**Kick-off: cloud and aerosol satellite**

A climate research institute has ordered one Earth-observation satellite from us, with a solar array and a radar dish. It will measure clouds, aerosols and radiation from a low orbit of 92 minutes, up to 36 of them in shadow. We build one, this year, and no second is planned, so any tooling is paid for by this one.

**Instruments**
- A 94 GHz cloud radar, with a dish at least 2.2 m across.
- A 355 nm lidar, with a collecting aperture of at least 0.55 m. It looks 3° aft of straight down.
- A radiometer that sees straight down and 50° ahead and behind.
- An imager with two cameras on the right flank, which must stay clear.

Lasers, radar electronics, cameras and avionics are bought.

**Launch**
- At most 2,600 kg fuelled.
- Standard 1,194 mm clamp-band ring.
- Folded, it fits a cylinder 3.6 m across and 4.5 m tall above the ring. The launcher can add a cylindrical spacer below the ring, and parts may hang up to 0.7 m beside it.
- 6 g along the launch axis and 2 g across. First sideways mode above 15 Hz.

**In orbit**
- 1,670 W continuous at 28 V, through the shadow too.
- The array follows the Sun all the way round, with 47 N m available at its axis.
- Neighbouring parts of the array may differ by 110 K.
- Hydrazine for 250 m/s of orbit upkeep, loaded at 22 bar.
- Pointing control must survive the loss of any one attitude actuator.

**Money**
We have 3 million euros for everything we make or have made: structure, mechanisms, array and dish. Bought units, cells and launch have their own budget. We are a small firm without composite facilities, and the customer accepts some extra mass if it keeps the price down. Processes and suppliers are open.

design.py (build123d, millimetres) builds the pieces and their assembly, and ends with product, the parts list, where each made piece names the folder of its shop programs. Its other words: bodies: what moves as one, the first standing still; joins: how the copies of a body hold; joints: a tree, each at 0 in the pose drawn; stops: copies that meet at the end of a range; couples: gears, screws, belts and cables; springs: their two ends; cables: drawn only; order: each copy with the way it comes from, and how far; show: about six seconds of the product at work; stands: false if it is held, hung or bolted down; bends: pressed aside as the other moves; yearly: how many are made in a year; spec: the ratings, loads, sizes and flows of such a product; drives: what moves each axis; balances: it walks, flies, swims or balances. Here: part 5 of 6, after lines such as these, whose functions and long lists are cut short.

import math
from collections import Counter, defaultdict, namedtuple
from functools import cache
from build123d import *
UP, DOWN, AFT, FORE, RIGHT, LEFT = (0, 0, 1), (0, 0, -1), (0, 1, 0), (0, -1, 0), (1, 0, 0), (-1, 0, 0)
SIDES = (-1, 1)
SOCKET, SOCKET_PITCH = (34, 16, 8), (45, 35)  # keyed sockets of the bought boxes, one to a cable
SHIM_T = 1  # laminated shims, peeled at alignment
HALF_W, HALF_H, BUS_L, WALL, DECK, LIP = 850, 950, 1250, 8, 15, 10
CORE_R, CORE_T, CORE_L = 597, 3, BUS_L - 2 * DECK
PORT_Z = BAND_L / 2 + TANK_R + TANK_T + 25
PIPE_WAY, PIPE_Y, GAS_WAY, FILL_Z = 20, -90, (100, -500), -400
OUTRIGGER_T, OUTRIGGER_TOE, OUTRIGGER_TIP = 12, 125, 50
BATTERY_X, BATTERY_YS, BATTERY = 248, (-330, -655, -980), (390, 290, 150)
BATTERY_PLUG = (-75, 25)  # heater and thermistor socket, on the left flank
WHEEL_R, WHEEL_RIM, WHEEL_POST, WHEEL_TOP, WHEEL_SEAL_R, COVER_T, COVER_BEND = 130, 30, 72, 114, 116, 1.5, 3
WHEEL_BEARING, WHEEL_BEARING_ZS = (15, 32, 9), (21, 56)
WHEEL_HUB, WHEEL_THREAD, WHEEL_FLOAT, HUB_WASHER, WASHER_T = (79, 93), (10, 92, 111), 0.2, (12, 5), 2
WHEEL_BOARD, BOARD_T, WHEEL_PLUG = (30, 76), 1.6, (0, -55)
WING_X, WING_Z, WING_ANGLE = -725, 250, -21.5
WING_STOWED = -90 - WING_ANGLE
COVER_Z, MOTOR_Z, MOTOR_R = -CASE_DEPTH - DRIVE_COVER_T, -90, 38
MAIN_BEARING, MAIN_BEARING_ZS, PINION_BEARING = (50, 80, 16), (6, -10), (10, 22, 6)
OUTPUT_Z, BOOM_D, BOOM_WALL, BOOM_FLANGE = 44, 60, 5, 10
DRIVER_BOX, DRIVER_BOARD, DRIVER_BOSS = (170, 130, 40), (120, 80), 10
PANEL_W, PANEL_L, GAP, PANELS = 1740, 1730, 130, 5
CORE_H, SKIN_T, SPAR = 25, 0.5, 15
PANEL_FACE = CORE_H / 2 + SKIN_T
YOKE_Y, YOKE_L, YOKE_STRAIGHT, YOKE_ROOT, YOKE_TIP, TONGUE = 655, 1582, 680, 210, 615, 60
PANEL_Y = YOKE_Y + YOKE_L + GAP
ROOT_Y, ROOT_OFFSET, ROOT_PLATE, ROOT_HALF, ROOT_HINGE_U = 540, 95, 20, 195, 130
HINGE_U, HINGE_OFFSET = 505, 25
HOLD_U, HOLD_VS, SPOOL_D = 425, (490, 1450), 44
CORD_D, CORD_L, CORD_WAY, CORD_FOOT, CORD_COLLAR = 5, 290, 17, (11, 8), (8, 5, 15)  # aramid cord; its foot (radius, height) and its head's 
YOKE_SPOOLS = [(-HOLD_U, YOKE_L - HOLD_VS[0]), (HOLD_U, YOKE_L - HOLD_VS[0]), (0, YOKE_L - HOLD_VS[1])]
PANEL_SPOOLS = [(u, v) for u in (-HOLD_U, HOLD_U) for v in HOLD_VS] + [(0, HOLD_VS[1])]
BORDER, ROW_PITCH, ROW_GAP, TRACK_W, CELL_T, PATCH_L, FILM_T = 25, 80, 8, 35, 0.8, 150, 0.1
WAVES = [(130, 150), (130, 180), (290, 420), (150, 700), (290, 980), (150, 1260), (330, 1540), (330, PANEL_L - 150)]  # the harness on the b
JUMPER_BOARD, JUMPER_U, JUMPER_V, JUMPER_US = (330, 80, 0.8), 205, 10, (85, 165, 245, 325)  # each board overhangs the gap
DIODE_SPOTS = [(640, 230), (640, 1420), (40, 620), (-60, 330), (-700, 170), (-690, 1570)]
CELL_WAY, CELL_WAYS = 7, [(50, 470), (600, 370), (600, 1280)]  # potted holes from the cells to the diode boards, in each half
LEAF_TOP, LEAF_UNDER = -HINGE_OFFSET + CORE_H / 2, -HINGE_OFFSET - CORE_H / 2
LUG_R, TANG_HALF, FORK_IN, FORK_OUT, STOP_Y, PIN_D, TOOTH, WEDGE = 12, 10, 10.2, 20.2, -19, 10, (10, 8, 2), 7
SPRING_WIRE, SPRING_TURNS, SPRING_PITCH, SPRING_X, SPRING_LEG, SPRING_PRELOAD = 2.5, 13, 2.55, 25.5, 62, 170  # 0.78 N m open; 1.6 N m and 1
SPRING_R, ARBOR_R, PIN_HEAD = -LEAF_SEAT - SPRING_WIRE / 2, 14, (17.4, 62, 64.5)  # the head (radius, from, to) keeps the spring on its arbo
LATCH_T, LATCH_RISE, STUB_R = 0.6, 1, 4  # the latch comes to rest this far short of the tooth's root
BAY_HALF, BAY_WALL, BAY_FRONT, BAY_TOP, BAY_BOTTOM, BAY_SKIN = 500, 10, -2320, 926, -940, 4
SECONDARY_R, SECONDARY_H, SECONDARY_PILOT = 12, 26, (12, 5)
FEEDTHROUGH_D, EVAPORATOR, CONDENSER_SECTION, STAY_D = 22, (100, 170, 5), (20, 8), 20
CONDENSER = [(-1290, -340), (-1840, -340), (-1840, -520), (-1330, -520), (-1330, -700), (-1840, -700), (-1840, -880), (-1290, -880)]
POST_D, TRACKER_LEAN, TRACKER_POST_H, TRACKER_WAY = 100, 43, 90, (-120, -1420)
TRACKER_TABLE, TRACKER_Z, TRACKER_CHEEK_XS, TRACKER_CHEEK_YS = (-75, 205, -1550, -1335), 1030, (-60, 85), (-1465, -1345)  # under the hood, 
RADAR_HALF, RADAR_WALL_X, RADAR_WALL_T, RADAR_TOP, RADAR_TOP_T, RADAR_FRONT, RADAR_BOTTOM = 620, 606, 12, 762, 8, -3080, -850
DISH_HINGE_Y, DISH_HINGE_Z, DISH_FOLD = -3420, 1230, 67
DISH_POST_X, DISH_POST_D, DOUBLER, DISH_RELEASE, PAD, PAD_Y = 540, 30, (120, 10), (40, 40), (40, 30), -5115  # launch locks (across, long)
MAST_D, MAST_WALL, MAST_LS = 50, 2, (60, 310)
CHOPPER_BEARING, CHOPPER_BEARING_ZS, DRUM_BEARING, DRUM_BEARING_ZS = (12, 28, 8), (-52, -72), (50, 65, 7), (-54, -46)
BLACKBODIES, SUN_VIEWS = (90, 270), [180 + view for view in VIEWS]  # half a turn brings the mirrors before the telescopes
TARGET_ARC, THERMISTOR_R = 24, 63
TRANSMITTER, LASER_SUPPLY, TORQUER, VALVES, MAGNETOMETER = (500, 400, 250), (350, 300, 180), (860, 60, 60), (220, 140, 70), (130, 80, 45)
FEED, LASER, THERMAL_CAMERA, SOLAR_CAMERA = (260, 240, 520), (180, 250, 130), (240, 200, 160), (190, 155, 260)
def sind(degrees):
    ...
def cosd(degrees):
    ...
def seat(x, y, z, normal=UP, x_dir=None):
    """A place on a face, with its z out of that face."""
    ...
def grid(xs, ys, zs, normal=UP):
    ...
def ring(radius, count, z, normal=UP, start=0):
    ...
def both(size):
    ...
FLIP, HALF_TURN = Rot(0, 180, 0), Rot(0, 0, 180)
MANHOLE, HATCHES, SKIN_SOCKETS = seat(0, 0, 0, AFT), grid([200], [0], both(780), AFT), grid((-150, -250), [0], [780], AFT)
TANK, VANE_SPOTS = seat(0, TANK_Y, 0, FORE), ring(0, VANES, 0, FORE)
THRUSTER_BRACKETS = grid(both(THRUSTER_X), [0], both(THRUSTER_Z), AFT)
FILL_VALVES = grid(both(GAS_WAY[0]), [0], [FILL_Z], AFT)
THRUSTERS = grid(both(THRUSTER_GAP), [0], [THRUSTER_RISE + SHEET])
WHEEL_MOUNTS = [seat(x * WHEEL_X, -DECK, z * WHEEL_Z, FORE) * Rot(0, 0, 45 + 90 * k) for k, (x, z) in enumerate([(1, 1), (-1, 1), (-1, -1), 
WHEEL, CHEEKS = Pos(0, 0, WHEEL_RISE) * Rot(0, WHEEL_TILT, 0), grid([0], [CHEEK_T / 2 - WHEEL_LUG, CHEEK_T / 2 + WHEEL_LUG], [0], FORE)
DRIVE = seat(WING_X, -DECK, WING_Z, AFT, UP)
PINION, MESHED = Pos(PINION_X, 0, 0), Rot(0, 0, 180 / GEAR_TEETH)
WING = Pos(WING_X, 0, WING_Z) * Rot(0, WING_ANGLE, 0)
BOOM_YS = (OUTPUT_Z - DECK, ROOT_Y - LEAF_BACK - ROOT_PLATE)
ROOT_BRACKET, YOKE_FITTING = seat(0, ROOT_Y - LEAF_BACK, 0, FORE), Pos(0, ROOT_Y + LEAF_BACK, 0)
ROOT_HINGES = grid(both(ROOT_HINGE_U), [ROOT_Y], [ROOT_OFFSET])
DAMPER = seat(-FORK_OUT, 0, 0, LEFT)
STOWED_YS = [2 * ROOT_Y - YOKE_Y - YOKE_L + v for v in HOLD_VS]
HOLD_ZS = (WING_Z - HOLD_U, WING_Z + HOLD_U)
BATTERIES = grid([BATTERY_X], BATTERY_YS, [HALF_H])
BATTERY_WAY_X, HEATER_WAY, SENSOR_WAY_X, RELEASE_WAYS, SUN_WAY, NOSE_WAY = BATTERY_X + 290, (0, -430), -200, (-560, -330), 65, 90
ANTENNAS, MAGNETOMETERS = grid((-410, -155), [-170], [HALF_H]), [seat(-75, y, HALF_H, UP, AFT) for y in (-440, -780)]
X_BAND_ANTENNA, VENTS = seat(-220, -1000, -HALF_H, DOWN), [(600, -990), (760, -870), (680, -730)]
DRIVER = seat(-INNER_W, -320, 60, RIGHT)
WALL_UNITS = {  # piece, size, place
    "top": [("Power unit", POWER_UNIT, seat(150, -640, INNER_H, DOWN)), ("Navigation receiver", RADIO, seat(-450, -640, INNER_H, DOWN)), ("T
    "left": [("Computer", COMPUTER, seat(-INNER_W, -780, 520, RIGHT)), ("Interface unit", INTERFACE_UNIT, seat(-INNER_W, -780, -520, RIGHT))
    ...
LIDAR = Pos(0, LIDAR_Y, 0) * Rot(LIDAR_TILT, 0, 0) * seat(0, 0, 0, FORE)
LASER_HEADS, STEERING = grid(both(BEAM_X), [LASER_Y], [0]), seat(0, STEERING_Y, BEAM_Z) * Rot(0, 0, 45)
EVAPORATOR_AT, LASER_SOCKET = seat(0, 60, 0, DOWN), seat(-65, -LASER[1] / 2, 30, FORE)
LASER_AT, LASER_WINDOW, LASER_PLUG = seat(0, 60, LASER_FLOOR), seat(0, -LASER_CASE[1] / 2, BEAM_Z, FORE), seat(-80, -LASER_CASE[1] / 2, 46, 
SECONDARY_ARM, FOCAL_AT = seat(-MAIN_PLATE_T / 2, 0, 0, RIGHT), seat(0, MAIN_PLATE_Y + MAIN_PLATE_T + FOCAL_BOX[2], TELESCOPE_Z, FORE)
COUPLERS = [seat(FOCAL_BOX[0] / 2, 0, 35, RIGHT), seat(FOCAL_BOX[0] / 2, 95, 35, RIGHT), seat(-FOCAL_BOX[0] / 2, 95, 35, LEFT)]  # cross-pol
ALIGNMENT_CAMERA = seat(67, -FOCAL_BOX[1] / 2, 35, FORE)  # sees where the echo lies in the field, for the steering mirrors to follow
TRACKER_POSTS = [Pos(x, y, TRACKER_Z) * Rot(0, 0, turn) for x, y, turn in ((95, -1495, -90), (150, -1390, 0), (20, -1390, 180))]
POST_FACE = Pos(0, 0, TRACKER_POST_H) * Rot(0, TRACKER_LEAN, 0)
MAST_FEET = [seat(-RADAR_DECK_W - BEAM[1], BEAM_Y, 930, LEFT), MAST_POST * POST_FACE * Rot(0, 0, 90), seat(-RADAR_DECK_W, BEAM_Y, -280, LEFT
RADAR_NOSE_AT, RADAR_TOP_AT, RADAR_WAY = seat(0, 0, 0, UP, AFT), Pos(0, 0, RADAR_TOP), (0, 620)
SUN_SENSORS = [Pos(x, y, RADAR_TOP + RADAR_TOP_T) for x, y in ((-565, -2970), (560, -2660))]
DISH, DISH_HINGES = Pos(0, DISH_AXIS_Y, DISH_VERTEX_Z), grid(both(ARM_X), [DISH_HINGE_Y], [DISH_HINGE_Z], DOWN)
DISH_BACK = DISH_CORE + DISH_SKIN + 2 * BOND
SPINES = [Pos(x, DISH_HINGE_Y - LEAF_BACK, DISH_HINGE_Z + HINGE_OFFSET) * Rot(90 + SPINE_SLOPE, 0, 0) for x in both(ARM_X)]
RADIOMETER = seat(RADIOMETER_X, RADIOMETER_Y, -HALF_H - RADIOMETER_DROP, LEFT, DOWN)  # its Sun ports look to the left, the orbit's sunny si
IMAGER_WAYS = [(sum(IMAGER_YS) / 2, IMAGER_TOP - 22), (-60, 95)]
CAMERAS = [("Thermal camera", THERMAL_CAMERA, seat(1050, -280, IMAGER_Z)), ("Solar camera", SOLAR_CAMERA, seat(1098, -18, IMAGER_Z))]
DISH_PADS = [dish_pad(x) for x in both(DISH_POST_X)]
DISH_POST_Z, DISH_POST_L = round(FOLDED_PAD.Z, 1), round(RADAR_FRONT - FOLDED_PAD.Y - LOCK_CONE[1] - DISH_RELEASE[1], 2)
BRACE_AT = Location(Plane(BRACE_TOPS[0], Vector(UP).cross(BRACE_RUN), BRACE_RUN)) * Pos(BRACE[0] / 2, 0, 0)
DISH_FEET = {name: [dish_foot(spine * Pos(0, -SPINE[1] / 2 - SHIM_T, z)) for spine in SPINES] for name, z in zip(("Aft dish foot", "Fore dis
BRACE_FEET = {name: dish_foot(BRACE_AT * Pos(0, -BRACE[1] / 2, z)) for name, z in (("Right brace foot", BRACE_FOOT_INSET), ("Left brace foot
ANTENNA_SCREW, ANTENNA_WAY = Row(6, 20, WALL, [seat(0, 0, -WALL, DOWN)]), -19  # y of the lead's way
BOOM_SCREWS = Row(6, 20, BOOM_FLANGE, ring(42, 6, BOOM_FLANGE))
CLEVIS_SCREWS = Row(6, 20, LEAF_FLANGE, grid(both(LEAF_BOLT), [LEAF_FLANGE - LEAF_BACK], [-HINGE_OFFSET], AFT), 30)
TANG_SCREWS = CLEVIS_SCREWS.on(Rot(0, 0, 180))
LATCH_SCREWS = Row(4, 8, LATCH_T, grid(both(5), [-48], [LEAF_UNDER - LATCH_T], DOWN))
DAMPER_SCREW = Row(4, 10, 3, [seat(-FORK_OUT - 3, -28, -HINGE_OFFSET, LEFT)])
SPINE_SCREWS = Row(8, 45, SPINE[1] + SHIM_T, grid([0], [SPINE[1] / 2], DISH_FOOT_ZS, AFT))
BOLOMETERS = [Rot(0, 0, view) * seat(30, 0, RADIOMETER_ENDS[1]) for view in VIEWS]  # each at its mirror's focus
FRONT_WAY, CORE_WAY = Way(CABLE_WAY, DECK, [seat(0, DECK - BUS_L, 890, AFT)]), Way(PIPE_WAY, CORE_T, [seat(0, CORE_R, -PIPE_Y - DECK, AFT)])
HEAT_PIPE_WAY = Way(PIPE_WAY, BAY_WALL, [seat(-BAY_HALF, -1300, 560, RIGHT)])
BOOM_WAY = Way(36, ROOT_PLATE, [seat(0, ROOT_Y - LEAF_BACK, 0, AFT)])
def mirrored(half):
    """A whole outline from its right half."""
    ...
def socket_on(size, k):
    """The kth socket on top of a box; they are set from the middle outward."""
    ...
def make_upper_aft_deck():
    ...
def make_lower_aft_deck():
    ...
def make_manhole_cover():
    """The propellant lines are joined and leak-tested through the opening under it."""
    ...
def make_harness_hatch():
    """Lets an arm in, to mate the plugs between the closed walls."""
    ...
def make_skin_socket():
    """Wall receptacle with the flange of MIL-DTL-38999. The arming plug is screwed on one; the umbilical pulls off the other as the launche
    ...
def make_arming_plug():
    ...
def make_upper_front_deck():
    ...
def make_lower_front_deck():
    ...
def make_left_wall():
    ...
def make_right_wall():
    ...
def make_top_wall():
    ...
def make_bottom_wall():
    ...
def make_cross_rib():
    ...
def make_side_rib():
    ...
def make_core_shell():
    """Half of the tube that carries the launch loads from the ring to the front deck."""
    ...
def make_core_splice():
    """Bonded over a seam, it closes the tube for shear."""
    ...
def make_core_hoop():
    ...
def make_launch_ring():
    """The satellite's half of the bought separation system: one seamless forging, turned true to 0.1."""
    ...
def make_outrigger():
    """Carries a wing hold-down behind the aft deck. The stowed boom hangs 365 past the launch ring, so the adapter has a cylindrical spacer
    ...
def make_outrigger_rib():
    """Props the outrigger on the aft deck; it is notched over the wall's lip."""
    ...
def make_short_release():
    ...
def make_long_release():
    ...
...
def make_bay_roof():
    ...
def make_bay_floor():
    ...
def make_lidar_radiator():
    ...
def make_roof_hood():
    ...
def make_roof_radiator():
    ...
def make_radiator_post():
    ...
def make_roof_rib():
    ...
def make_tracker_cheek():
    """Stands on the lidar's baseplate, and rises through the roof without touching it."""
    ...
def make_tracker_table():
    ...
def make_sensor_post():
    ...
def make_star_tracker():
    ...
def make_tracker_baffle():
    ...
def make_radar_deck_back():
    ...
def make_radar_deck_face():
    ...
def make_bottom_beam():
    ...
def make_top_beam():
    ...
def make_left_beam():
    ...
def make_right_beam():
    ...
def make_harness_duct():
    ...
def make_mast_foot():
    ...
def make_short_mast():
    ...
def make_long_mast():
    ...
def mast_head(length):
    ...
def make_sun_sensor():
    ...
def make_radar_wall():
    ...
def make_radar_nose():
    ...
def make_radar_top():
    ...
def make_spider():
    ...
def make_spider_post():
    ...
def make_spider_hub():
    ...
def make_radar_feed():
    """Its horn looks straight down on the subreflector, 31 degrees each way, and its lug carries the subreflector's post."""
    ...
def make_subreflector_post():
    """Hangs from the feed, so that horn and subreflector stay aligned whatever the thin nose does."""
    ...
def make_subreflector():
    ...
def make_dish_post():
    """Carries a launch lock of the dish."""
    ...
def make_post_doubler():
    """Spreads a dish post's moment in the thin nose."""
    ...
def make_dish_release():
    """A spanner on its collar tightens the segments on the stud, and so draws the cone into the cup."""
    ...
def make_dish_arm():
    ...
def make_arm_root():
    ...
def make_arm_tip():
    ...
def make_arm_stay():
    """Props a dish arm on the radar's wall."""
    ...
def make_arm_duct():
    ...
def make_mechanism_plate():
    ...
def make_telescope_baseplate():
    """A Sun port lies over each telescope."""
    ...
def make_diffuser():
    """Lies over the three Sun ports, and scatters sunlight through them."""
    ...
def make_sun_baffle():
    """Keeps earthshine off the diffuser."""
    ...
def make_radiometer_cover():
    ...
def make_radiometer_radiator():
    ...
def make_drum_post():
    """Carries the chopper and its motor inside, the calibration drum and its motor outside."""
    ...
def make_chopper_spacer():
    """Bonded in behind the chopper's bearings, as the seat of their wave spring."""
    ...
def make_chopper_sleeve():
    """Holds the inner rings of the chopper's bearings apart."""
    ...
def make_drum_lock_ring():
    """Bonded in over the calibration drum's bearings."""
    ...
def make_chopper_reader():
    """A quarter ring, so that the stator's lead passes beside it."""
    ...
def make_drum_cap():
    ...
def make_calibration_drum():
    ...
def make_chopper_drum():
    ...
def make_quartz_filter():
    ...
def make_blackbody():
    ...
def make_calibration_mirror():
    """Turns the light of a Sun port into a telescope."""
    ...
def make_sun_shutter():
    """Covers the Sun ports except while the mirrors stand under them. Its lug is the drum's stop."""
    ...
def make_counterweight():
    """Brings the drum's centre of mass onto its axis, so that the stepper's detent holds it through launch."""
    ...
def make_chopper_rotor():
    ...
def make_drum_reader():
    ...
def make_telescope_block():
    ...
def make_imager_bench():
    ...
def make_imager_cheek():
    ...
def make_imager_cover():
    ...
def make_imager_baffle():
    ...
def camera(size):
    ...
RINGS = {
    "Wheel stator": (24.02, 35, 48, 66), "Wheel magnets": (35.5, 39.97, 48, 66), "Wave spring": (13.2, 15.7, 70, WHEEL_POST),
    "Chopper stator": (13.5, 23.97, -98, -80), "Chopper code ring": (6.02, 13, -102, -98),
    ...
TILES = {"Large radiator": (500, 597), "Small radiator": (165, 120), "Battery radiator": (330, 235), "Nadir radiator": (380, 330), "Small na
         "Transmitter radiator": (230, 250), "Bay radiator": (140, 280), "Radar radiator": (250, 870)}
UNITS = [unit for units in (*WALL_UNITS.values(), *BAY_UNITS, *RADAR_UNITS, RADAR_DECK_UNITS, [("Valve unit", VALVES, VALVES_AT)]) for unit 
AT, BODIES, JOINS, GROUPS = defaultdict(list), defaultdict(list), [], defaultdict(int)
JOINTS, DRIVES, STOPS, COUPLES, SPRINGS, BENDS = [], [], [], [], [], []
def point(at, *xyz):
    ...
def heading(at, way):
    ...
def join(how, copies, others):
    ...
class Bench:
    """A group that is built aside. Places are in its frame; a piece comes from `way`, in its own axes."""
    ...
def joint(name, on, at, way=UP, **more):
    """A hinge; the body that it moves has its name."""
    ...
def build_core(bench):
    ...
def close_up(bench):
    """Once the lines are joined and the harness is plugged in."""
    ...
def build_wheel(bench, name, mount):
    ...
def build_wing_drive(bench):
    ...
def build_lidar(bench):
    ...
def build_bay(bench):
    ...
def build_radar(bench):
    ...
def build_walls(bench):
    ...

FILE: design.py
def hang(bench, leaf, frames, fold, **more):
    """Pins the group `leaf` to the bench's body by a line of spring hinges, with one damper and one latch.
    The first hinge locates it and the second floats; both are set on one line-up bar before their screws are tightened."""
    clevises = bench.put("Hinge clevis", *frames, way=AFT)
    bench.screw(CLEVIS_SCREWS.on(*frames))
    tangs = [leaf.put(piece, at * HALF_TURN, way=AFT)[0] for piece, at in zip(("Hinge tang", "Floating tang"), frames)]
    leaf.screw(TANG_SCREWS.on(*frames))
    bench.fit(leaf, AFT, 60, frames[0])
    turning_side = bench.at(body=leaf.body)
    pins, springs = [], []
    for at in frames:
        arbor = Bench("pin and spring", bench.frame * at * seat(0, 0, 0, RIGHT), leaf.body)
        pins += arbor.put("Hinge pin")
        springs += arbor.at(body=bench.body).put("Hinge spring", Pos(0, 0, SPRING_X), way=DOWN, travel=110)
        bench.fit(arbor, UP, 64)
    turning_side.put("Set screw", *[at * Pos(0, 0, LUG_R) for at in frames], travel=15)
    latch = bench.put("Hinge latch", frames[0] * Pos(0, 0, LEAF_UNDER - LATCH_T), way=DOWN, travel=20)
    bench.screw(LATCH_SCREWS.on(frames[0]))
    damper = bench.unit({"Damper case": bench.body, "Damper rotor": leaf.body}, frames[0] * DAMPER, travel=25)
    bench.screw(DAMPER_SCREW.on(frames[0]))
    join("glue", damper[1:], pins[:1])
    joint(leaf.body, bench.body, bench.frame * frames[0], RIGHT, range=[0, fold], holds_by=latch + tangs[:1], **more)
    STOPS.append({"joint": leaf.body, "at": 0, "between": [tangs[0], clevises[0]]})
    BENDS.append(latch + tangs[:1])
    for spring, at in zip(springs, [bench.frame * at for at in frames]):
        SPRINGS.append({"copy": spring, "from": [bench.body, point(at, SPRING_X, -SPRING_LEG, -SPRING_R)], "to": [leaf.body, point(at, SPRING_X + SPRING_TURNS * SPRING_PITCH, SPRING_LEG, -SPRING_R)]})


def build_yoke():
    yoke = Bench("yoke", WING, "yoke")
    sheet = yoke.at(Pos(0, YOKE_Y, 0))
    back = sheet.put("Yoke skin", Pos(0, 0, -PANEL_FACE))
    inside = sheet.put("Yoke core", Pos(0, 0, -CORE_H / 2), glue=back) + sheet.put("Yoke spar", Pos(0, YOKE_L - SPAR / 2, 0), glue=back) + yoke.put("Yoke fitting", YOKE_FITTING, glue=back)
    sheet.put("Yoke skin", Pos(0, 0, CORE_H / 2), glue=inside)
    sheet.put("Jumper board", *grid(both(JUMPER_U), [YOKE_L - JUMPER_V], [-PANEL_FACE], DOWN), glue=back)
    return yoke, sheet.put("Spool", *[Pos(u, v) * FLIP for u, v in YOKE_SPOOLS], glue=inside[:1])


def panel_frame(k):
    """Every second panel is turned end for end, so that the spools meet in the stack."""
    return Pos(0, PANEL_Y + k * (PANEL_L + GAP), 0) * (Pos(0, PANEL_L, 0) * HALF_TURN if k % 2 else Location())


def build_panel(k):
    panel = Bench("panel", WING, f"panel {k + 1}")
    sheet = panel.at(panel_frame(k))
    core = sheet.put("Panel core", Pos(0, 0, -CORE_H / 2))
    inside = core + sheet.put("Panel spar", Pos(0, SPAR / 2, 0), Pos(0, PANEL_L - SPAR / 2, 0), glue=core)
    backs = sheet.put("Back skin", Pos(0, 0, -PANEL_FACE), way=DOWN, glue=inside) + sheet.put("Back skin", Pos(0, 0, -CORE_H / 2) * FLIP, glue=inside)
    fronts = sheet.put("Front skin", Pos(0, 0, CORE_H / 2), glue=inside) + sheet.put("Front skin", Pos(0, 0, PANEL_FACE) * FLIP, way=DOWN, glue=inside)
    film = sheet.put("Panel film", Pos(0, 0, PANEL_FACE), glue=fronts)
    spots = [Pos(u, v) * (FLIP if k % 2 else Location()) for u, v in PANEL_SPOOLS]  # in the stack, every cone points outward
    if k == PANELS - 1:
        *corded, rest = spots
        sheet.put("End spool", *corded, glue=core)
        sheet.put("Cord head", *corded, way=DOWN)
        sheet.put("Cord nut", *[spot * Pos(0, 0, HINGE_OFFSET) for spot in corded])
        spots = [rest]
    spools = sheet.put("Spool", *spots, glue=core)
    for piece in ("Right cells", "Left cells", "Middle cells"):
        sheet.put(piece, Pos(0, 0, PANEL_FACE + FILM_T), glue=film)
    ends = [JUMPER_V, PANEL_L - JUMPER_V][:1 if k == PANELS - 1 else 2]
    for side, back in zip((1, -1), backs):
        sheet.put("Jumper board", *grid([side * JUMPER_U], ends, [-PANEL_FACE], DOWN), glue=[back])
    for u, v in DIODE_SPOTS:
        sheet.put("Diode board", seat(u, v, -PANEL_FACE, DOWN), glue=[backs[u < 0]])
    return panel, spools


def build_wing(bench):
    root = Bench("boom", body="wing")
    ends = DRIVE * MESHED * Pos(0, 0, OUTPUT_Z), WING * seat(0, BOOM_YS[1], 0, FORE)
    tube = root.put("Boom", ends[0] * Pos(0, 0, BOOM_FLANGE))
    root.put("Boom fitting", *ends, way=DOWN, glue=tube)
    root.at(WING).line(root.put("Root bracket", WING * ROOT_BRACKET, way=DOWN), BOOM_WAY)
    outward = lambda at: (3 * (at.X - WING_X), 0, 3 * (at.Z - WING_Z))
    root.reach(BOOM_SCREWS.on(ends[1]), outward)
    bench.fit(root, AFT)
    bench.at(body="wing").reach(BOOM_SCREWS.on(ends[0]), outward)
    names = ["yoke", *[f"panel {k + 1}" for k in range(PANELS)]]
    stowed = lambda k: {"wing": WING_STOWED, **{name: 180 for name in names[k + 1:]}}
    yoke, inner_spools = build_yoke()
    hang(bench.at(WING, "wing"), yoke, ROOT_HINGES, 180, after=stowed(0))
    STOPS.append({"joint": "yoke", "at": 180, "between": [inner_spools[0], "Short release-1"]})
    for k in range(PANELS):
        panel, spools = build_panel(k)
        side = 1 if k % 2 else -1
        frames = [Pos(u, PANEL_Y - GAP / 2 + k * (PANEL_L + GAP), side * HINGE_OFFSET) * (FLIP if side < 0 else Location()) for u in both(HINGE_U)]
        hang(bench.at(WING, names[k]), panel, frames, 180, after=stowed(k + 1))
        STOPS.append({"joint": panel.body, "at": 180, "between": [spools[-1], inner_spools[-1]]})
        inner_spools = spools


def build_dish(bench):
    dish = Bench("dish", body="dish")
    core = dish.put("Dish core", DISH)
    faces = dish.put("Right dish face", DISH, way=DOWN, glue=core) + dish.put("Left dish face", DISH, way=DOWN, glue=core)
    backs = [dish.put(piece, DISH * Pos(0, 0, DISH_BACK), glue=core)[0] for piece in ("Left dish back", "Right dish back")]
    dish.put("Dish blanket", DISH, glue=backs)
    for piece, feet in DISH_FEET.items():
        for foot, back in zip(feet, backs):
            dish.put(piece, foot.frame(), glue=[back])
            dish.put("Foot shim", foot.frame() * Pos(0, 0, foot.length()))  # these aim the beam
    dish.put("Dish spine", *SPINES, way=AFT)
    dish.screw(SPINE_SCREWS.on(*SPINES))
    feet = [dish.put(piece, foot.frame(), glue=[back])[0] for (piece, foot), back in zip(BRACE_FEET.items(), reversed(backs))]
    dish.put("Dish brace", BRACE_AT, way=AFT, glue=feet)
    for pad, face in zip(DISH_PADS, reversed(faces)):
        dish.put("Dish pad", pad.frame(), glue=[face])
    studs = dish.put("Lock stud", *[pad.frame() * Pos(0, 0, PAD[1]) for pad in DISH_PADS], travel=20)
    bench.put("Hinge shim", *DISH_HINGES, way=AFT)
    hang(bench, dish, DISH_HINGES, DISH_FOLD)
    STOPS.append({"joint": "dish", "at": DISH_FOLD, "between": [studs[0], "Dish release-1"]})


satellite = Bench("satellite")
build_core(satellite)
WHEELS = [f"wheel {k + 1}" for k in range(len(WHEEL_MOUNTS))]
for wheel, wheel_mount in zip(WHEELS, WHEEL_MOUNTS):
    build_wheel(satellite, wheel, wheel_mount)
for build in (build_wing_drive, build_lidar, build_bay, build_radar, build_walls, build_wing, build_dish, close_up):
    build(satellite)


def copies(name, piece):
    return [place * piece for place in AT[name]]


CABLES, PLUGGED = [], defaultdict(Counter)
THICK_SLOTS, THIN_SLOTS = iter(ring(11, 6, 0)), iter(ring(19, 20, 0))  # where the cables lie in the front deck's grommet


def cable(d, finish, *spots):
    """Straight runs between spots (body, point), with round corners."""
    spots = [spot if isinstance(spot, tuple) and isinstance(spot[0], str) else ("platform", spot) for spot in spots]
    bodies, line = [body for body, _ in spots], [at.position if isinstance(at, Location) else Vector(at) for _, at in spots]
    through = []
    for k, (a, b) in enumerate(zip(line, line[1:])):
        along, cut = (b - a).normalized(), min(6 * d, (b - a).length / 2)
        ends = [(bodies[k], a + along * cut * (k > 0)), (bodies[k + 1], b - along * cut * (k < len(line) - 2))]
        through += [[body, point(Pos(at)), heading(Location(), along)] for body, at in ends[:1 + ((ends[0][1] - ends[1][1]).length > 1)]]
    CABLES.append({"d": d, "finish": finish, "through": through})


def lead(place, length=45):
    """A plug, and the straight run out of it."""
    return [place.position, (place * Pos(0, 0, length)).position]


def plug(name, copy=0, length=45):
    """The lead of the next free socket of a box."""
    size, place = [(size, place) for piece, size, place in UNITS if piece == name][copy]
    PLUGGED[name][copy] += 1
    return lead(place * socket_on(size, PLUGGED[name][copy] - 1), length)


def forward(d):
    """One more cable's way from the platform: two points to the front deck, the third in the lidar's bay, the last in the radar."""
    dx, dz, _ = (Location() if d > 8 else next(THICK_SLOTS if d > 4 else THIN_SLOTS)).position
    deck_z, radar_z = FRONT_WAY.seats[0].position.Z, RADAR_WAY[1]
    return [Vector(dx, y, z + dz) for y, z in ((-1090, 660), (-1150, deck_z), (-1520, deck_z), (-2180, deck_z), (-2240, radar_z), (-2725, radar_z))]


def wire(d, start, end, finish="white plastic"):
    """From one lead to another round the core tube."""
    a, b = Vector(start[-1]), Vector(end[-1])
    first, radius = math.degrees(math.atan2(a.Z, a.X)), CORE_R + 22 + len(CABLES) % 4 * 8
    sweep = (math.degrees(math.atan2(b.Z, b.X)) - first + 180) % 360 - 180
    count = int(abs(sweep) / 16)
    arc = [(radius * cosd(first + sweep * k / count), a.Y + (b.Y - a.Y) * k / count, radius * sind(first + sweep * k / count)) for k in range(1, count)]
    cable(d, finish, *start, *arc, *reversed(end))


def wire_wing():
    """Two trunks of 30 A. At each gap they fan out into four jumpers, which cross on the hinge's axis, so that folding only twists them."""
    under, on_board, red = -PANEL_FACE - 4.5, -PANEL_FACE - JUMPER_BOARD[2] - 1.7, "#6a2030 rubber"
    on = lambda body, u, y, n=under: (body, WING * Pos(u, y, n))
    for side in SIDES:
        trunk = [on("wing", 5 * side, COVER_Z - DECK, 0), on("wing", 5 * side, ROOT_Y - 20, 0), on("wing", 5 * side, ROOT_Y, ROOT_OFFSET), on("yoke", 62 * side, ROOT_Y, ROOT_OFFSET),
                 on("yoke", 62 * side, ROOT_Y + 10), on("yoke", 45 * side, YOKE_Y + 100), on("yoke", 45 * side, YOKE_Y + 600), on("yoke", 160 * side, YOKE_Y + 1100),
                 on("yoke", WAVES[-1][0] * side, PANEL_Y - GAP - PANEL_L + WAVES[-1][1])]
        cable(8, red, *trunk)
        for k in range(PANELS):
            start = PANEL_Y + k * (PANEL_L + GAP)
            end, outer, middle, axis = trunk[-1], f"panel {k + 1}", start - GAP / 2, HINGE_OFFSET if k % 2 else -HINGE_OFFSET
            trunk = [on(outer, u * side, start + v) for u, v in WAVES]
            cable(8, red, *trunk)
            for u in JUMPER_US:
                halves = [[on(body, (u + way * 12) * side, middle + way * out, on_board) for out in (120, 10)] + [on(body, (u + way * 4) * side, middle, axis)] for body, way in zip((end[0], outer), SIDES)]
                cable(3, red, end, *halves[0], *reversed(halves[1]), trunk[0])
            for u, v in DIODE_SPOTS:
                board = (panel_frame(k) * Pos(u, v)).position
                if board.X * side > 0:
                    toward = math.copysign(1, 230 * side - board.X)
                    cable(2, red, on(outer, board.X + 35 * toward, board.Y, -PANEL_FACE - 1.2), on(outer, trunk_u(board.Y - start) * side, board.Y, -PANEL_FACE - 1.2))
                    way_u, way_v = min(mirrored(CELL_WAYS), key=lambda way: math.dist(way, (u, v)))
                    spots = [(way_u, way_v, PANEL_FACE), (way_u, way_v, -PANEL_FACE - 9), (u, v + math.copysign(85, way_v - v), -PANEL_FACE - 1.2)]
                    cable(2, red, *[(outer, WING * panel_frame(k) * Pos(spot)) for spot in spots])
    for u, v in PANEL_SPOOLS[:-1]:
        cable(CORD_D, "#c8a838 plastic", *[(outer, WING * panel_frame(k) * Pos(u, v, CORD_COLLAR[1] - length)) for length in (0, CORD_L)])


def trunk_u(v):
    return next(u0 + (u1 - u0) * (v - v0) / (v1 - v0) for (u0, v0), (u1, v1) in zip(WAVES, WAVES[1:]) if v <= v1)


def wire_platform():
    power, interface = lambda: plug("Power unit"), lambda: plug("Interface unit")
    wire(12, lead(DRIVE * seat(0, 0, COVER_Z - 96, DOWN), 220), power())
    for place, x in zip(BATTERIES, (4.5, 0, -4.5)):
        y = place.position.Y
        cable(12, "white plastic", place * Pos(BATTERY[0] / 2 + 10, 0, 50), (BATTERY_WAY_X, y, HALF_H + 50), (BATTERY_WAY_X, y, 669), *reversed(power()))
        socket = (place * seat(-BATTERY[0] / 2 - SOCKET[2], *BATTERY_PLUG)).position
        cable(4, "#d8c8a0 plastic", socket, (x + 14 * (y > HEATER_WAY[1]), socket.Y, socket.Z), (x, HEATER_WAY[1], socket.Z + 5), (x, HEATER_WAY[1], 669), *reversed(power()))
    wall_units = [unit for wall in WALL_UNITS.values() for unit in wall]
    for name, count in Counter(name for name, _, _ in wall_units[1:]).items():
        for copy in range(count):
            end = plug(name, copy) if name != "Torquer" else lead([place for piece, _, place in wall_units if piece == name][copy] * Pos(TORQUER[0] / 2 - 20, 0, TORQUER[2] + 3), 210)
            wire(6, power(), end)
    controllers = [("Instrument controller", copy) for copy in (0, 1)]
    for unit in (("Power unit", 0), ("Interface unit", 0), ("Mass memory", 0), ("X-band transmitter", 0), ("S-band transponder", 0), ("S-band transponder", 1), ("Gyro", 0), ("Navigation receiver", 0), *controllers):
        wire(4, plug("Computer"), plug(*unit))
    for unit in (("X-band transmitter", 0), *controllers):
        wire(4, plug("Mass memory"), plug(*unit))
    for place in SKIN_SOCKETS:
        wire(8, [*lead(place * seat(0, 0, -25, DOWN), 120), (place.position.X, -330, 669)], power())
    for mount in WHEEL_MOUNTS:
        socket = mount * WHEEL * seat(*WHEEL_PLUG, -14, DOWN)
        wire(6, [*lead(socket, 40), mount * Pos(-235, WHEEL_PLUG[1], 60), (mount * Pos(-255, WHEEL_PLUG[1], 340)).position], interface())
        cable(4, "white plastic", mount * WHEEL * Pos(*WHEEL_PLUG, 9), mount * WHEEL * Pos(*WHEEL_PLUG, WHEEL_RIM + BOARD_T))
        for start, end in (((0, 30), (0, 44)), ((-23, 19), (-41, 34))):  # phases, Hall sensors
            cable(2, "white plastic", *[mount * WHEEL * Pos(*spot, z) for spot, z in ((start, 48), (start, 42), (end, 42), (end, WHEEL_RIM + BOARD_T))])
    inlet = lambda side: [DRIVER * Pos(side * 52, 0, DRIVER_BOSS + BOARD_T), DRIVER * Pos(side * 52, 0, 22), (DRIVER * Pos(side * 130, 0, 22)).position]
    cable(3, "white plastic", *inlet(1), *reversed(lead(DRIVE * PINION * seat(0, 0, MOTOR_Z - 80, DOWN))))
    wire(3, [*inlet(-1), (DRIVER * Pos(-130, 0, 170)).position], interface())
    wire(3, lead(DRIVE * seat(-22, 0, COVER_Z - 96, DOWN), 220), interface())  # the slip ring's resolver
    for place in ANTENNAS:
        x, y = place.position.X, place.position.Y + ANTENNA_WAY
        cable(3, "white plastic", (x, y, HALF_H + 125), (x, y, 790), (-400, -420, 790), *reversed(plug("Navigation receiver")))
    for place in MAGNETOMETERS:
        y = place.position.Y
        wire(3, [*lead(place * socket_on(MAGNETOMETER, 0), 18), (SENSOR_WAY_X, y, HALF_H + 71), (SENSOR_WAY_X, y, 680)], interface())
    wire(6, [X_BAND_ANTENNA.position, (*tuple(X_BAND_ANTENNA.position)[:2], -700)], plug("X-band transmitter"))
    for z in HOLD_ZS:
        for y, way, x in zip(STOWED_YS, RELEASE_WAYS, (-HALF_W - 25, -HALF_W - 25 - OUTRIGGER_T)):
            wire(3, [(x, y + math.copysign(SPOOL_D / 2, way - y), z), (x, way, z), (-580 - 100 * (z < 0), way, z)], power())
    imager, radiometer = (lambda unit=unit: plug(*unit) for unit in controllers)
    for (_, size, place), (y, z) in zip(CAMERAS, IMAGER_WAYS):
        cable(4, "white plastic", place * socket_on(size, 0), (*tuple(place.position)[:2], z), (HALF_W + 20, y, z), (660, y, z), *reversed(imager()))
    on = lambda x, y, z: (RADIOMETER * Pos(x, y, z)).position
    for start in ([on(-18, 0, -98), on(-18, 0, -150)], [on(0, 18, -106), on(0, 18, -150)], [on(-36, -17, -100), on(-70, -33, -100), on(-88, -20, -100), on(-88, 0, -100), on(-88, 0, -150)], [on(-80, 0, -96), on(-90, 0, -96), on(-90, 0, -150)]):
        cable(3, "white plastic", *start, on(-400, 0, -150), *reversed(radiometer()))
    on_drum = lambda angle, z, out=0, body="calibration drum": (body, RADIOMETER * Rot(0, 0, angle) * Pos(THERMISTOR_R + out, 0, z))
    for angle, out in zip(BLACKBODIES, (3, 0)):  # each thermistor's lead takes about two loose turns, which open and close as the drum steps
        wrap = [on_drum(turn, -52 - (turn - angle) / 25, out, "calibration drum" if turn < 540 else "platform") for turn in range(angle + 30, 901, 30)]
        cable(2, "white plastic", on_drum(angle, 5), on_drum(angle, -52), *wrap, on(-86, -20, -88), on(-88, -3, -92), on(-88, -3, -150), on(-400, 0, -150), *reversed(radiometer()))
    for spot in BOLOMETERS:
        x, y, _ = spot.position
        cable(3, "white plastic", RADIOMETER * spot, on(x, y, 130), on(-140, 0, 130), on(-400, 0, 130), *reversed(radiometer()))


def pipe_propellant():
    outlet, inlet = (TANK * Pos(0, 0, side * PORT_Z) for side in SIDES)
    cable(6.35, "titanium", outlet, (0, -50, 0), (0, -50, 260))
    liquid, gas = [lead(at * seat(0, 0, -30, DOWN)) for at in FILL_VALVES]
    cable(6.35, "titanium", (-40, -50, 260), (-40, -50, -200), (liquid[1].X, liquid[1].Y, FILL_Z + 70), *reversed(liquid))
    port = lead(inlet)
    cable(6.35, "titanium", *port, (GAS_WAY[0], port[1].Y, GAS_WAY[1]), (GAS_WAY[0], gas[1].Y, GAS_WAY[1]), *reversed(gas))
    wire(3, [*plug("Valve unit", length=25), (0, PIPE_Y - 5.5, 500), (0, PIPE_Y - 5.5, 660)], plug("Interface unit"))
    _, radius, *edges = RINGS["Tank heater"]
    wire(3, [*lead(TANK * seat(0, radius, sum(edges) / 2, AFT), 30), (20, -160, 480), (0, PIPE_Y + 5.5, 500), (0, PIPE_Y + 5.5, 660)], plug("Power unit"))
    for bracket in THRUSTER_BRACKETS:
        x, z = bracket.position.X, bracket.position.Z
        feed = [(0, -50, 400), (0, -50, 450), (0, PIPE_Y, 510)] if z > 0 else [(40, -50, 260), (40, -50, -400), (0, PIPE_Y, -500)]
        for place in THRUSTERS:
            cable(6.35, "titanium", *feed, (0, PIPE_Y, z), (x, PIPE_Y, z), (x, 12, z), *reversed(lead(bracket * place * seat(0, 0, -50, DOWN), 18)))
            beside = z - math.copysign(5.5, z)
            wire(2, [*lead(Pos(0, 0, beside - z) * bracket * place * seat(0, 0, -50, DOWN), 18), (x, 12, beside), (x, -50, beside), (x + math.copysign(50, x), -110, beside), (x + math.copysign(50, x), -300, beside),
                     (math.copysign(560, x), -340, math.copysign(600, z))], plug("Interface unit"))


def wire_lidar():
    for copy, (side, head) in enumerate(zip(SIDES, LASER_HEADS)):
        electronics = lambda: reversed(plug("Lidar electronics", copy, 25))
        wire(8, [*plug("Laser supply", copy), (220 * side, -1950, 800), *reversed(forward(8)[:3])], plug("Power unit"))
        for d, source in ((6, "Power unit"), (4, "Computer"), (4, "Mass memory")):
            wire(d, [*plug("Lidar electronics", copy, 25), (317 * side, -2140, -200), (460 * side, -2230, -20), (460 * side, -2230, 500), (250 * side, -2230, 870), *reversed(forward(d)[:3])], plug(source))
        cable(4, "white plastic", *plug("Laser supply", copy), (267 * side, -2170, 640), (440 * side, -2200, 480), (440 * side, -2200, -20), (317 * side, -2110, -120), *electronics())
        socket = head * LASER_PLUG * Pos(0, 0, 14)
        x = socket.position.X
        cable(8, "white plastic", *lead(LIDAR * socket, 28), LIDAR * Pos(x, 298, 300), LIDAR * Pos(200 * side, 620, 380), *reversed(plug("Laser supply", copy)))
        inside = lambda *spots: [LIDAR * head * spot for spot in spots]
        cable(2, "white plastic", *inside(LASER_PLUG * Pos(-5, 0, -9), Pos(-85, -170, 46), STEERING * Pos(-22, 30, -20), STEERING * Pos(0, 30, -20), STEERING * Pos(0, 14, -20)))
        cable(6, "white plastic", *inside(LASER_PLUG * Pos(2, 0, -9), LASER_PLUG * Pos(2, 0, -60), *[LASER_AT * LASER_SOCKET * Pos(0, 0, SOCKET[2] + out) for out in (45, 0)]))
        down = lambda: [LIDAR * Pos(395 * side, 305, 580), LIDAR * Pos(395 * side, 20, 580), (317 * side, -1930, -60), *electronics()]
        for coupler in COUPLERS:
            if coupler.position.X * side > 0:
                cable(3, "yellow plastic", *lead(LIDAR * FOCAL_AT * coupler * Pos(0, 0, 25), 30), *down())
        if side > 0:
            cable(3, "white plastic", *lead(LIDAR * FOCAL_AT * ALIGNMENT_CAMERA * Pos(0, 0, 40), 30), LIDAR * Pos(395, 305, 420), *down())
        way = HEAT_PIPE_WAY.seats[0].position
        for port, (_, z), dz in zip(((0, 70, 30), (0, -60, 38)), (CONDENSER[0], CONDENSER[-1]), both(3)):  # vapour out, liquid back
            start, y, z = (LIDAR * head * EVAPORATOR_AT * Pos(port)).position, way.Y + 3 * side, z + 5 * side
            cable(4, "stainless steel", start, (start.X, y, start.Z), (way.X + 80, y, way.Z + dz), (-600 + 2 * dz, y, way.Z + dz), (-600 + 2 * dz, y, z - 40), (-790, y, z - 40), (CONDENSER_SECTION[1] - HALF_W, y, z))
    for place, dx in zip(TRACKER_POSTS, (-8, 0, 8)):
        behind, (x, y), way = [place * Pos(-65, 0, z) for z in (160, 30)], TRACKER_WAY, forward(4)[:2]
        over, z = TRACKER_Z + 40, way[1].Z
        wire(4, [*lead(place * POST_FACE * seat(-28, 0, 30, LEFT), 30), *behind, (58, -1443, over + dx), (-60, -1455, over + dx), (x + dx, y, over + dx), (x + dx, y, z), (x + dx, -1320, z), (way[1].X, -1320, z), *reversed(way)], plug("Computer"))

def wire_radar():
    processor = lambda: plug("Radar processor")
    for d, source in ((10, "Power unit"), (4, "Computer"), (4, "Mass memory")):
        wire(d, [*processor(), *reversed(forward(d))], plug(source))
    for copy, (side, sensor) in enumerate(zip(SIDES, SUN_SENSORS)):
        cable(6, "white plastic", *processor(), *reversed(plug("Radar transmitter", copy)))
        cable(4, "white plastic", *processor(), (300 * side, -2770, 50), *reversed(plug("Radar receiver", copy)))
        cable(4, "brass", *plug("Radar transmitter", copy), (200 * side, -3023, 100), *reversed(plug("Radar feed")))  # waveguides
        cable(4, "brass", *plug("Radar receiver", copy), (220 * side, -3023, -230), *reversed(plug("Radar feed")))
        x, y = DISH_POST_X * side, RADAR_FRONT - DISH_POST_L - DISH_RELEASE[1] / 2
        cable(3, "white plastic", *[(x - side * inward, along, DISH_POST_Z) for inward, along in ((DISH_RELEASE[0] / 2 - 3, y), (35, y), (30, y + 60), (30, RADAR_FRONT - 70), (NOSE_WAY, RADAR_FRONT - 40), (NOSE_WAY, RADAR_FRONT + 40))],
              (100 * side, RADAR_FRONT + 40, 250), *reversed(processor()))
        x, y, z = sensor.position
        wire(3, [(x - 35 * side, y, z + 18), (x - SUN_WAY * side, y, z + 18), (x - SUN_WAY * side, y, 700), (200 * side, -2780, 700), *reversed(forward(3))], plug("Interface unit"), "black plastic")
    for k, foot in enumerate(MAST_FEET):
        end, head = [(foot * Pos(0, 0, z)).position for z in (30, MAST_LS[k > 1] + 16)]
        z = {0: 905, 1: 905, 3: -915}.get(k, end.Z)
        wire(4, [*[at + Vector(0, out) for at, out in ((head, 30), (head, 50), (end, 50))], (end.X, BAY_FRONT - 5, end.Z), (math.copysign(700, end.X) if k != 1 else end.X, BAY_FRONT - 5, z), (math.copysign(450, end.X), BAY_FRONT - 5, z),
                 (math.copysign(440, end.X), -2270, 895), *reversed(forward(4)[:3])], plug("S-band transponder", k % 2))


for lay in (wire_wing, wire_platform, pipe_propellant, wire_lidar, wire_radar):
    lay()


if __name__ == "__main__":
    assembly = Compound(children=[
        *copies("Tank girth", make_tank_girth()),  # Tank girth
        *copies("Tank band", make_tank_band()),  # Tank band
        *copies("Outlet vane", make_outlet_vane()),  # Outlet vane
        *copies("Inlet vane", make_inlet_vane()),  # Inlet vane
        *copies("Tank heater", plain_ring(*RINGS["Tank heater"])),  # Tank heater
        *copies("Tank dome", make_tank_dome()),  # Tank dome
        *copies("Tank port", make_tank_port()),  # Tank port
        *copies("Core hoop", make_core_hoop()),  # Core hoop
        *copies("Core shell", make_core_shell()),  # Core shell
        *copies("Core splice", make_core_splice()),  # Core splice
        *copies("Upper aft deck", make_upper_aft_deck()),  # Upper aft deck
        *copies("Valve unit", box("Valve unit")),  # Valve unit
        *copies("Lower aft deck", make_lower_aft_deck()),  # Lower aft deck
        *copies("Manhole cover", make_manhole_cover()),  # Manhole cover
        *copies("Harness hatch", make_harness_hatch()),  # Harness hatch
        *copies("Arming socket", make_skin_socket()),  # Arming socket
        *copies("Umbilical socket", make_skin_socket()),  # Umbilical socket
        *copies("Arming plug", make_arming_plug()),  # Arming plug
        *copies("Fill valve", make_fill_valve()),  # Fill valve
        *copies("Launch ring", make_launch_ring()),  # Launch ring
        *copies("Upper front deck", make_upper_front_deck()),  # Upper front deck
        *copies("Lower front deck", make_lower_front_deck()),  # Lower front deck
        *copies("Wheel cheek", make_wheel_cheek()),  # Wheel cheek
        *copies("Wheel base", make_wheel_base()),  # Wheel base
        *copies("Hermetic socket", hermetic_socket(16)),  # Hermetic socket
        *copies("Wheel bearing inner ring", preloaded_inner_ring(WHEEL_BEARING)),  # Wheel bearing inner ring
        *copies("Wheel bearing outer ring", preloaded_outer_ring(WHEEL_BEARING)),  # Wheel bearing outer ring
        *copies("Wheel shaft", make_wheel_shaft()),  # Wheel shaft
        *copies("Bearing spacer", make_bearing_spacer()),  # Bearing spacer
        *copies("Wave spring", plain_ring(*RINGS["Wave spring"], 0.3)),  # Wave spring
        *copies("Wheel cap", make_wheel_cap()),  # Wheel cap
        *copies("Wheel board", make_wheel_board()),  # Wheel board
        *copies("Wheel stator", plain_ring(*RINGS["Wheel stator"], 0.3)),  # Wheel stator
        *copies("Flywheel", make_flywheel()),  # Flywheel
        *copies("Wheel magnets", plain_ring(*RINGS["Wheel magnets"], 0.3)),  # Wheel magnets
        *copies("Wheel nut", make_wheel_nut()),  # Wheel nut
        *copies("Wheel seal", make_wheel_seal()),  # Wheel seal
        *copies("Wheel cover", make_wheel_cover()),  # Wheel cover
        *copies("Cover clamp", make_cover_clamp()),  # Cover clamp
        *copies("Pinch tube", make_pinch_tube()),  # Pinch tube
        *copies("Hub sleeve", make_hub_sleeve()),  # Hub sleeve
        *copies("Hub washer", make_hub_washer()),  # Hub washer
        *copies("Washer", plain_ring(5.25, 10, 0, WASHER_T)),  # Washer
        *copies("Drive case", make_drive_case()),  # Drive case
        *copies("Main bearing inner ring", inner_ring(*MAIN_BEARING)),  # Main bearing inner ring
        *copies("Main bearing outer ring", outer_ring(*MAIN_BEARING)),  # Main bearing outer ring
        *copies("Bearing retainer", make_bearing_retainer()),  # Bearing retainer
        *copies("Drive shaft", make_drive_shaft()),  # Drive shaft
        *copies("Drive gear", make_drive_gear()),  # Drive gear
        *copies("Pinion bearing inner ring", inner_ring(*PINION_BEARING)),  # Pinion bearing inner ring
        *copies("Pinion bearing outer ring", outer_ring(*PINION_BEARING)),  # Pinion bearing outer ring
        *copies("Drive pinion", make_drive_pinion()),  # Drive pinion
        *copies("Dowel", make_dowel()),  # Dowel
        *copies("Drive cover", make_drive_cover()),  # Drive cover
        *copies("Reducer housing", make_reducer_housing()),  # Reducer housing
        *copies("Circular spline", make_circular_spline()),  # Circular spline
        *copies("Flexspline", make_flexspline()),  # Flexspline
        *copies("Wave generator", make_wave_generator()),  # Wave generator
        *copies("Stepper stator", make_stepper_stator()),  # Stepper stator
        *copies("Stepper rotor", make_stepper_rotor()),  # Stepper rotor
        *copies("Slip ring stator", make_slip_ring_stator()),  # Slip ring stator
        *copies("Slip ring rotor", make_slip_ring_rotor()),  # Slip ring rotor
        *copies("Lidar baseplate", make_lidar_baseplate()),  # Lidar baseplate
        *copies("Short foot", make_short_foot()),  # Short foot
        *copies("Tall foot", make_tall_foot()),  # Tall foot
        *copies("Laser case", make_laser_case()),  # Laser case
        *copies("Laser window", plain_ring(*RINGS["Laser window"], 0.3)),  # Laser window
        *copies("Laser", make_laser()),  # Laser
        *copies("Laser feedthrough", hermetic_socket(FEEDTHROUGH_D)),  # Laser feedthrough
        *copies("Evaporator", make_evaporator()),  # Evaporator
        *copies("Steering base", make_steering_base()),  # Steering base
        *copies("Steering gimbal", make_steering_gimbal()),  # Steering gimbal
        *copies("Steering mirror", make_steering_mirror()),  # Steering mirror
        *copies("Laser seal", make_laser_seal()),  # Laser seal
        *copies("Laser lid", make_laser_lid()),  # Laser lid
        *copies("Beam expander", make_beam_expander()),  # Beam expander
        *copies("Exit lens", plain_ring(*RINGS["Exit lens"], 0.3)),  # Exit lens
        *copies("Entry lens", plain_ring(*RINGS["Entry lens"], 0.3)),  # Entry lens
        *copies("Emission baffle", make_emission_baffle()),  # Emission baffle
        *copies("Expander saddle", make_expander_saddle()),  # Expander saddle
        *copies("Baffle saddle", make_baffle_saddle()),  # Baffle saddle
        *copies("Telescope plate", make_telescope_plate()),  # Telescope plate
        *copies("Primary mirror", make_primary_mirror()),  # Primary mirror
        *copies("Secondary arm", make_secondary_arm()),  # Secondary arm
        *copies("Secondary mirror", make_secondary_mirror()),  # Secondary mirror
        *copies("Focus shim", plain_ring(SECONDARY_PILOT[0] / 2 + 0.1, 9, -SHIM_T, 0)),  # Focus shim
        *copies("Sun shield", make_sun_shield()),  # Sun shield
        *copies("Focal housing", make_focal_housing()),  # Focal housing
        *copies("Fold mirror", make_fold_mirror()),  # Fold mirror
        *copies("Spectral filter", make_spectral_filter()),  # Spectral filter
        *copies("Fibre coupler", make_fibre_coupler()),  # Fibre coupler
        *copies("Alignment camera", make_alignment_camera()),  # Alignment camera
        *copies("Telescope radiator", make_telescope_radiator()),  # Telescope radiator
        *copies("Telescope stay", make_telescope_stay()),  # Telescope stay
        *copies("Stay plug", make_stay_plug()),  # Stay plug
        *copies("Bay wall", make_bay_wall()),  # Bay wall
        *copies("Left bay wall", make_left_bay_wall()),  # Left bay wall
        *copies("Radiator stay", make_radiator_stay()),  # Radiator stay
        *copies("Shear cleat", make_shear_cleat()),  # Shear cleat
        *copies("Bay radiator", tiles(*TILES["Bay radiator"])),  # Bay radiator
        *copies("Tracker cheek", make_tracker_cheek()),  # Tracker cheek
        *copies("Tracker table", make_tracker_table()),  # Tracker table
        *copies("Laser supply", box("Laser supply")),  # Laser supply
        *copies("Lidar electronics", box("Lidar electronics")),  # Lidar electronics
        *copies("Bay floor", make_bay_floor()),  # Bay floor
        *copies("Receiver baffle", make_receiver_baffle()),  # Receiver baffle
        *copies("Roof hood", make_roof_hood()),  # Roof hood
        *copies("Sensor post", make_sensor_post()),  # Sensor post
        *copies("Star tracker", make_star_tracker()),  # Star tracker
        *copies("Tracker baffle", make_tracker_baffle()),  # Tracker baffle
        *copies("Bay roof", make_bay_roof()),  # Bay roof
        *copies("Roof radiator", make_roof_radiator()),  # Roof radiator
        *copies("Radiator post", make_radiator_post()),  # Radiator post
        *copies("Roof rib", make_roof_rib()),  # Roof rib
        *copies("Edge strut", make_edge_strut()),  # Edge strut
        *copies("Edge plug", make_edge_plug()),  # Edge plug
        *copies("Cross strut", make_cross_strut()),  # Cross strut
        *copies("Cross plug", make_cross_plug()),  # Cross plug
        *copies("Top beam", make_top_beam()),  # Top beam
        *copies("Radar deck back", make_radar_deck_back()),  # Radar deck back
        *copies("Bottom beam", make_bottom_beam()),  # Bottom beam
        *copies("Left beam", make_left_beam()),  # Left beam
        *copies("Right beam", make_right_beam()),  # Right beam
        *copies("Harness duct", make_harness_duct()),  # Harness duct
        *copies("Radar deck face", make_radar_deck_face()),  # Radar deck face
        *copies("Radar feed", make_radar_feed()),  # Radar feed
        *copies("Radar processor", box("Radar processor")),  # Radar processor
        *copies("Radar wall", make_radar_wall()),  # Radar wall
        *copies("Radar transmitter", box("Radar transmitter")),  # Radar transmitter
        *copies("Radar receiver", box("Radar receiver")),  # Radar receiver
        *copies("Radar nose", make_radar_nose()),  # Radar nose
        *copies("Subreflector post", make_subreflector_post()),  # Subreflector post
        *copies("Subreflector", make_subreflector()),  # Subreflector
        *copies("Dish post", make_dish_post()),  # Dish post
        *copies("Post doubler", make_post_doubler()),  # Post doubler
        *copies("Dish release", make_dish_release()),  # Dish release
        *copies("Radar top", make_radar_top()),  # Radar top
        *copies("Sun sensor", make_sun_sensor()),  # Sun sensor
        *copies("Spider post", make_spider_post()),  # Spider post
        *copies("Spider", make_spider()),  # Spider
        *copies("Spider hub", make_spider_hub()),  # Spider hub
        *copies("Dish arm", make_dish_arm()),  # Dish arm
        *copies("Arm root", make_arm_root()),  # Arm root
        *copies("Arm tip", make_arm_tip()),  # Arm tip
        *copies("Arm stay", make_arm_stay()),  # Arm stay
        *copies("Arm duct", make_arm_duct()),  # Arm duct
        *copies("Radar radiator", tiles(*TILES["Radar radiator"])),  # Radar radiator
        *copies("Mast foot", make_mast_foot()),  # Mast foot
        *copies("Short mast", make_short_mast()),  # Short mast
        *copies("S-band antenna", mast_head(40)),  # S-band antenna
        *copies("Zenith antenna", mast_head(90)),  # Zenith antenna
        *copies("Long mast", make_long_mast()),  # Long mast
        *copies("Left wall", make_left_wall()),  # Left wall
        *copies("Computer", box("Computer")),  # Computer
        *copies("Interface unit", box("Interface unit")),  # Interface unit
        *copies("Right wall", make_right_wall()),  # Right wall
        *copies("Mass memory", box("Mass memory")),  # Mass memory
        *copies("X-band transmitter", box("X-band transmitter")),  # X-band transmitter
        *copies("Instrument controller", box("Instrument controller")),  # Instrument controller
        *copies("Torquer", make_torquer()),  # Torquer
        *copies("Top wall", make_top_wall()),  # Top wall
        *copies("Power unit", box("Power unit")),  # Power unit
        *copies("Navigation receiver", box("Navigation receiver")),  # Navigation receiver
        *copies("Bottom wall", make_bottom_wall()),  # Bottom wall
        *copies("Cross rib", make_cross_rib()),  # Cross rib
        *copies("Side rib", make_side_rib()),  # Side rib
        *copies("S-band transponder", box("S-band transponder")),  # S-band transponder
        *copies("Gyro", box("Gyro")),  # Gyro
        *copies("Driver case", make_driver_case()),  # Driver case
        *copies("Driver board", make_driver_board()),  # Driver board
        *copies("Driver lid", make_driver_lid()),  # Driver lid
        *copies("Outrigger", make_outrigger()),  # Outrigger
        *copies("Outrigger rib", make_outrigger_rib()),  # Outrigger rib
        *copies("Short release", make_short_release()),  # Short release
        *copies("Long release", make_long_release()),  # Long release
        *copies("Lidar radiator", make_lidar_radiator()),  # Lidar radiator
        *copies("Condenser", make_condenser()),  # Condenser
        *copies("Transmitter radiator", tiles(*TILES["Transmitter radiator"])),  # Transmitter radiator
        *copies("Imager bench", make_imager_bench()),  # Imager bench
        *copies("Thermal camera", camera(THERMAL_CAMERA)),  # Thermal camera
        *copies("Solar camera", camera(SOLAR_CAMERA)),  # Solar camera
        *copies("Imager cheek", make_imager_cheek()),  # Imager cheek
        *copies("Imager cover", make_imager_cover()),  # Imager cover
        *copies("Imager baffle", make_imager_baffle()),  # Imager baffle
        *copies("Battery", make_battery()),  # Battery
        *copies("Battery radiator", tiles(*TILES["Battery radiator"])),  # Battery radiator
        *copies("Aft shield", make_aft_shield()),  # Aft shield
        *copies("Side shield", make_side_shield()),  # Side shield
        *copies("Magnetometer", make_magnetometer()),  # Magnetometer
        *copies("Antenna cup", make_antenna_cup()),  # Antenna cup
        *copies("Navigation antenna", make_navigation_antenna()),  # Navigation antenna
        *copies("Large radiator", tiles(*TILES["Large radiator"])),  # Large radiator
        *copies("Small radiator", tiles(*TILES["Small radiator"])),  # Small radiator
        *copies("Nadir radiator", tiles(*TILES["Nadir radiator"])),  # Nadir radiator
        *copies("Small nadir radiator", tiles(*TILES["Small nadir radiator"])),  # Small nadir radiator
        *copies("Drum post", make_drum_post()),  # Drum post
        *copies("Drum stator", plain_ring(*RINGS["Drum stator"], 0.3)),  # Drum stator
        *copies("Calibration drum", make_calibration_drum()),  # Calibration drum
        *copies("Blackbody", make_blackbody()),  # Blackbody
        *copies("Calibration mirror", make_calibration_mirror()),  # Calibration mirror
        *copies("Counterweight", make_counterweight()),  # Counterweight
        *copies("Sun shutter", make_sun_shutter()),  # Sun shutter
        *copies("Drum rotor", plain_ring(*RINGS["Drum rotor"], 0.3)),  # Drum rotor
        *copies("Drum code ring", plain_ring(*RINGS["Drum code ring"], 0.3)),  # Drum code ring
        *copies("Drum bearing inner ring", preloaded_inner_ring(DRUM_BEARING)),  # Drum bearing inner ring
        *copies("Drum bearing outer ring", preloaded_outer_ring(DRUM_BEARING)),  # Drum bearing outer ring
        *copies("Drum lock ring", make_drum_lock_ring()),  # Drum lock ring
        *copies("Drum cap", make_drum_cap()),  # Drum cap
        *copies("Chopper bearing inner ring", preloaded_inner_ring(CHOPPER_BEARING)),  # Chopper bearing inner ring
        *copies("Chopper bearing outer ring", preloaded_outer_ring(CHOPPER_BEARING)),  # Chopper bearing outer ring
        *copies("Chopper spacer", make_chopper_spacer()),  # Chopper spacer
        *copies("Chopper sleeve", make_chopper_sleeve()),  # Chopper sleeve
        *copies("Chopper spring", plain_ring(*RINGS["Chopper spring"], 0.3)),  # Chopper spring
        *copies("Drum spring", plain_ring(*RINGS["Drum spring"], 0.3)),  # Drum spring
        *copies("Drum shim", plain_ring(*RINGS["Drum shim"])),  # Drum shim
        *copies("Chopper drum", make_chopper_drum()),  # Chopper drum
        *copies("Quartz filter", make_quartz_filter()),  # Quartz filter
        *copies("Chopper stator", plain_ring(*RINGS["Chopper stator"], 0.3)),  # Chopper stator
        *copies("Chopper rotor", make_chopper_rotor()),  # Chopper rotor
        *copies("Chopper code ring", plain_ring(*RINGS["Chopper code ring"], 0.3)),  # Chopper code ring
        *copies("Chopper reader", make_chopper_reader()),  # Chopper reader
        *copies("Mechanism plate", make_mechanism_plate()),  # Mechanism plate
        *copies("Drum reader", make_drum_reader()),  # Drum reader
        *copies("Telescope block", make_telescope_block()),  # Telescope block
        *copies("Radiometer mirror", plain_ring(*RINGS["Radiometer mirror"], 0.3)),  # Radiometer mirror
        *copies("Bolometer", plain_ring(*RINGS["Bolometer"], 0.3)),  # Bolometer
        *copies("Telescope baseplate", make_telescope_baseplate()),  # Telescope baseplate
        *copies("Diffuser", make_diffuser()),  # Diffuser
        *copies("Sun baffle", make_sun_baffle()),  # Sun baffle
        *copies("Radiometer cover", make_radiometer_cover()),  # Radiometer cover
        *copies("X-band antenna", make_x_band_antenna()),  # X-band antenna
        *copies("Radiometer radiator", make_radiometer_radiator()),  # Radiometer radiator
        *copies("Thruster bracket", make_thruster_bracket()),  # Thruster bracket
        *copies("Thruster", make_thruster()),  # Thruster
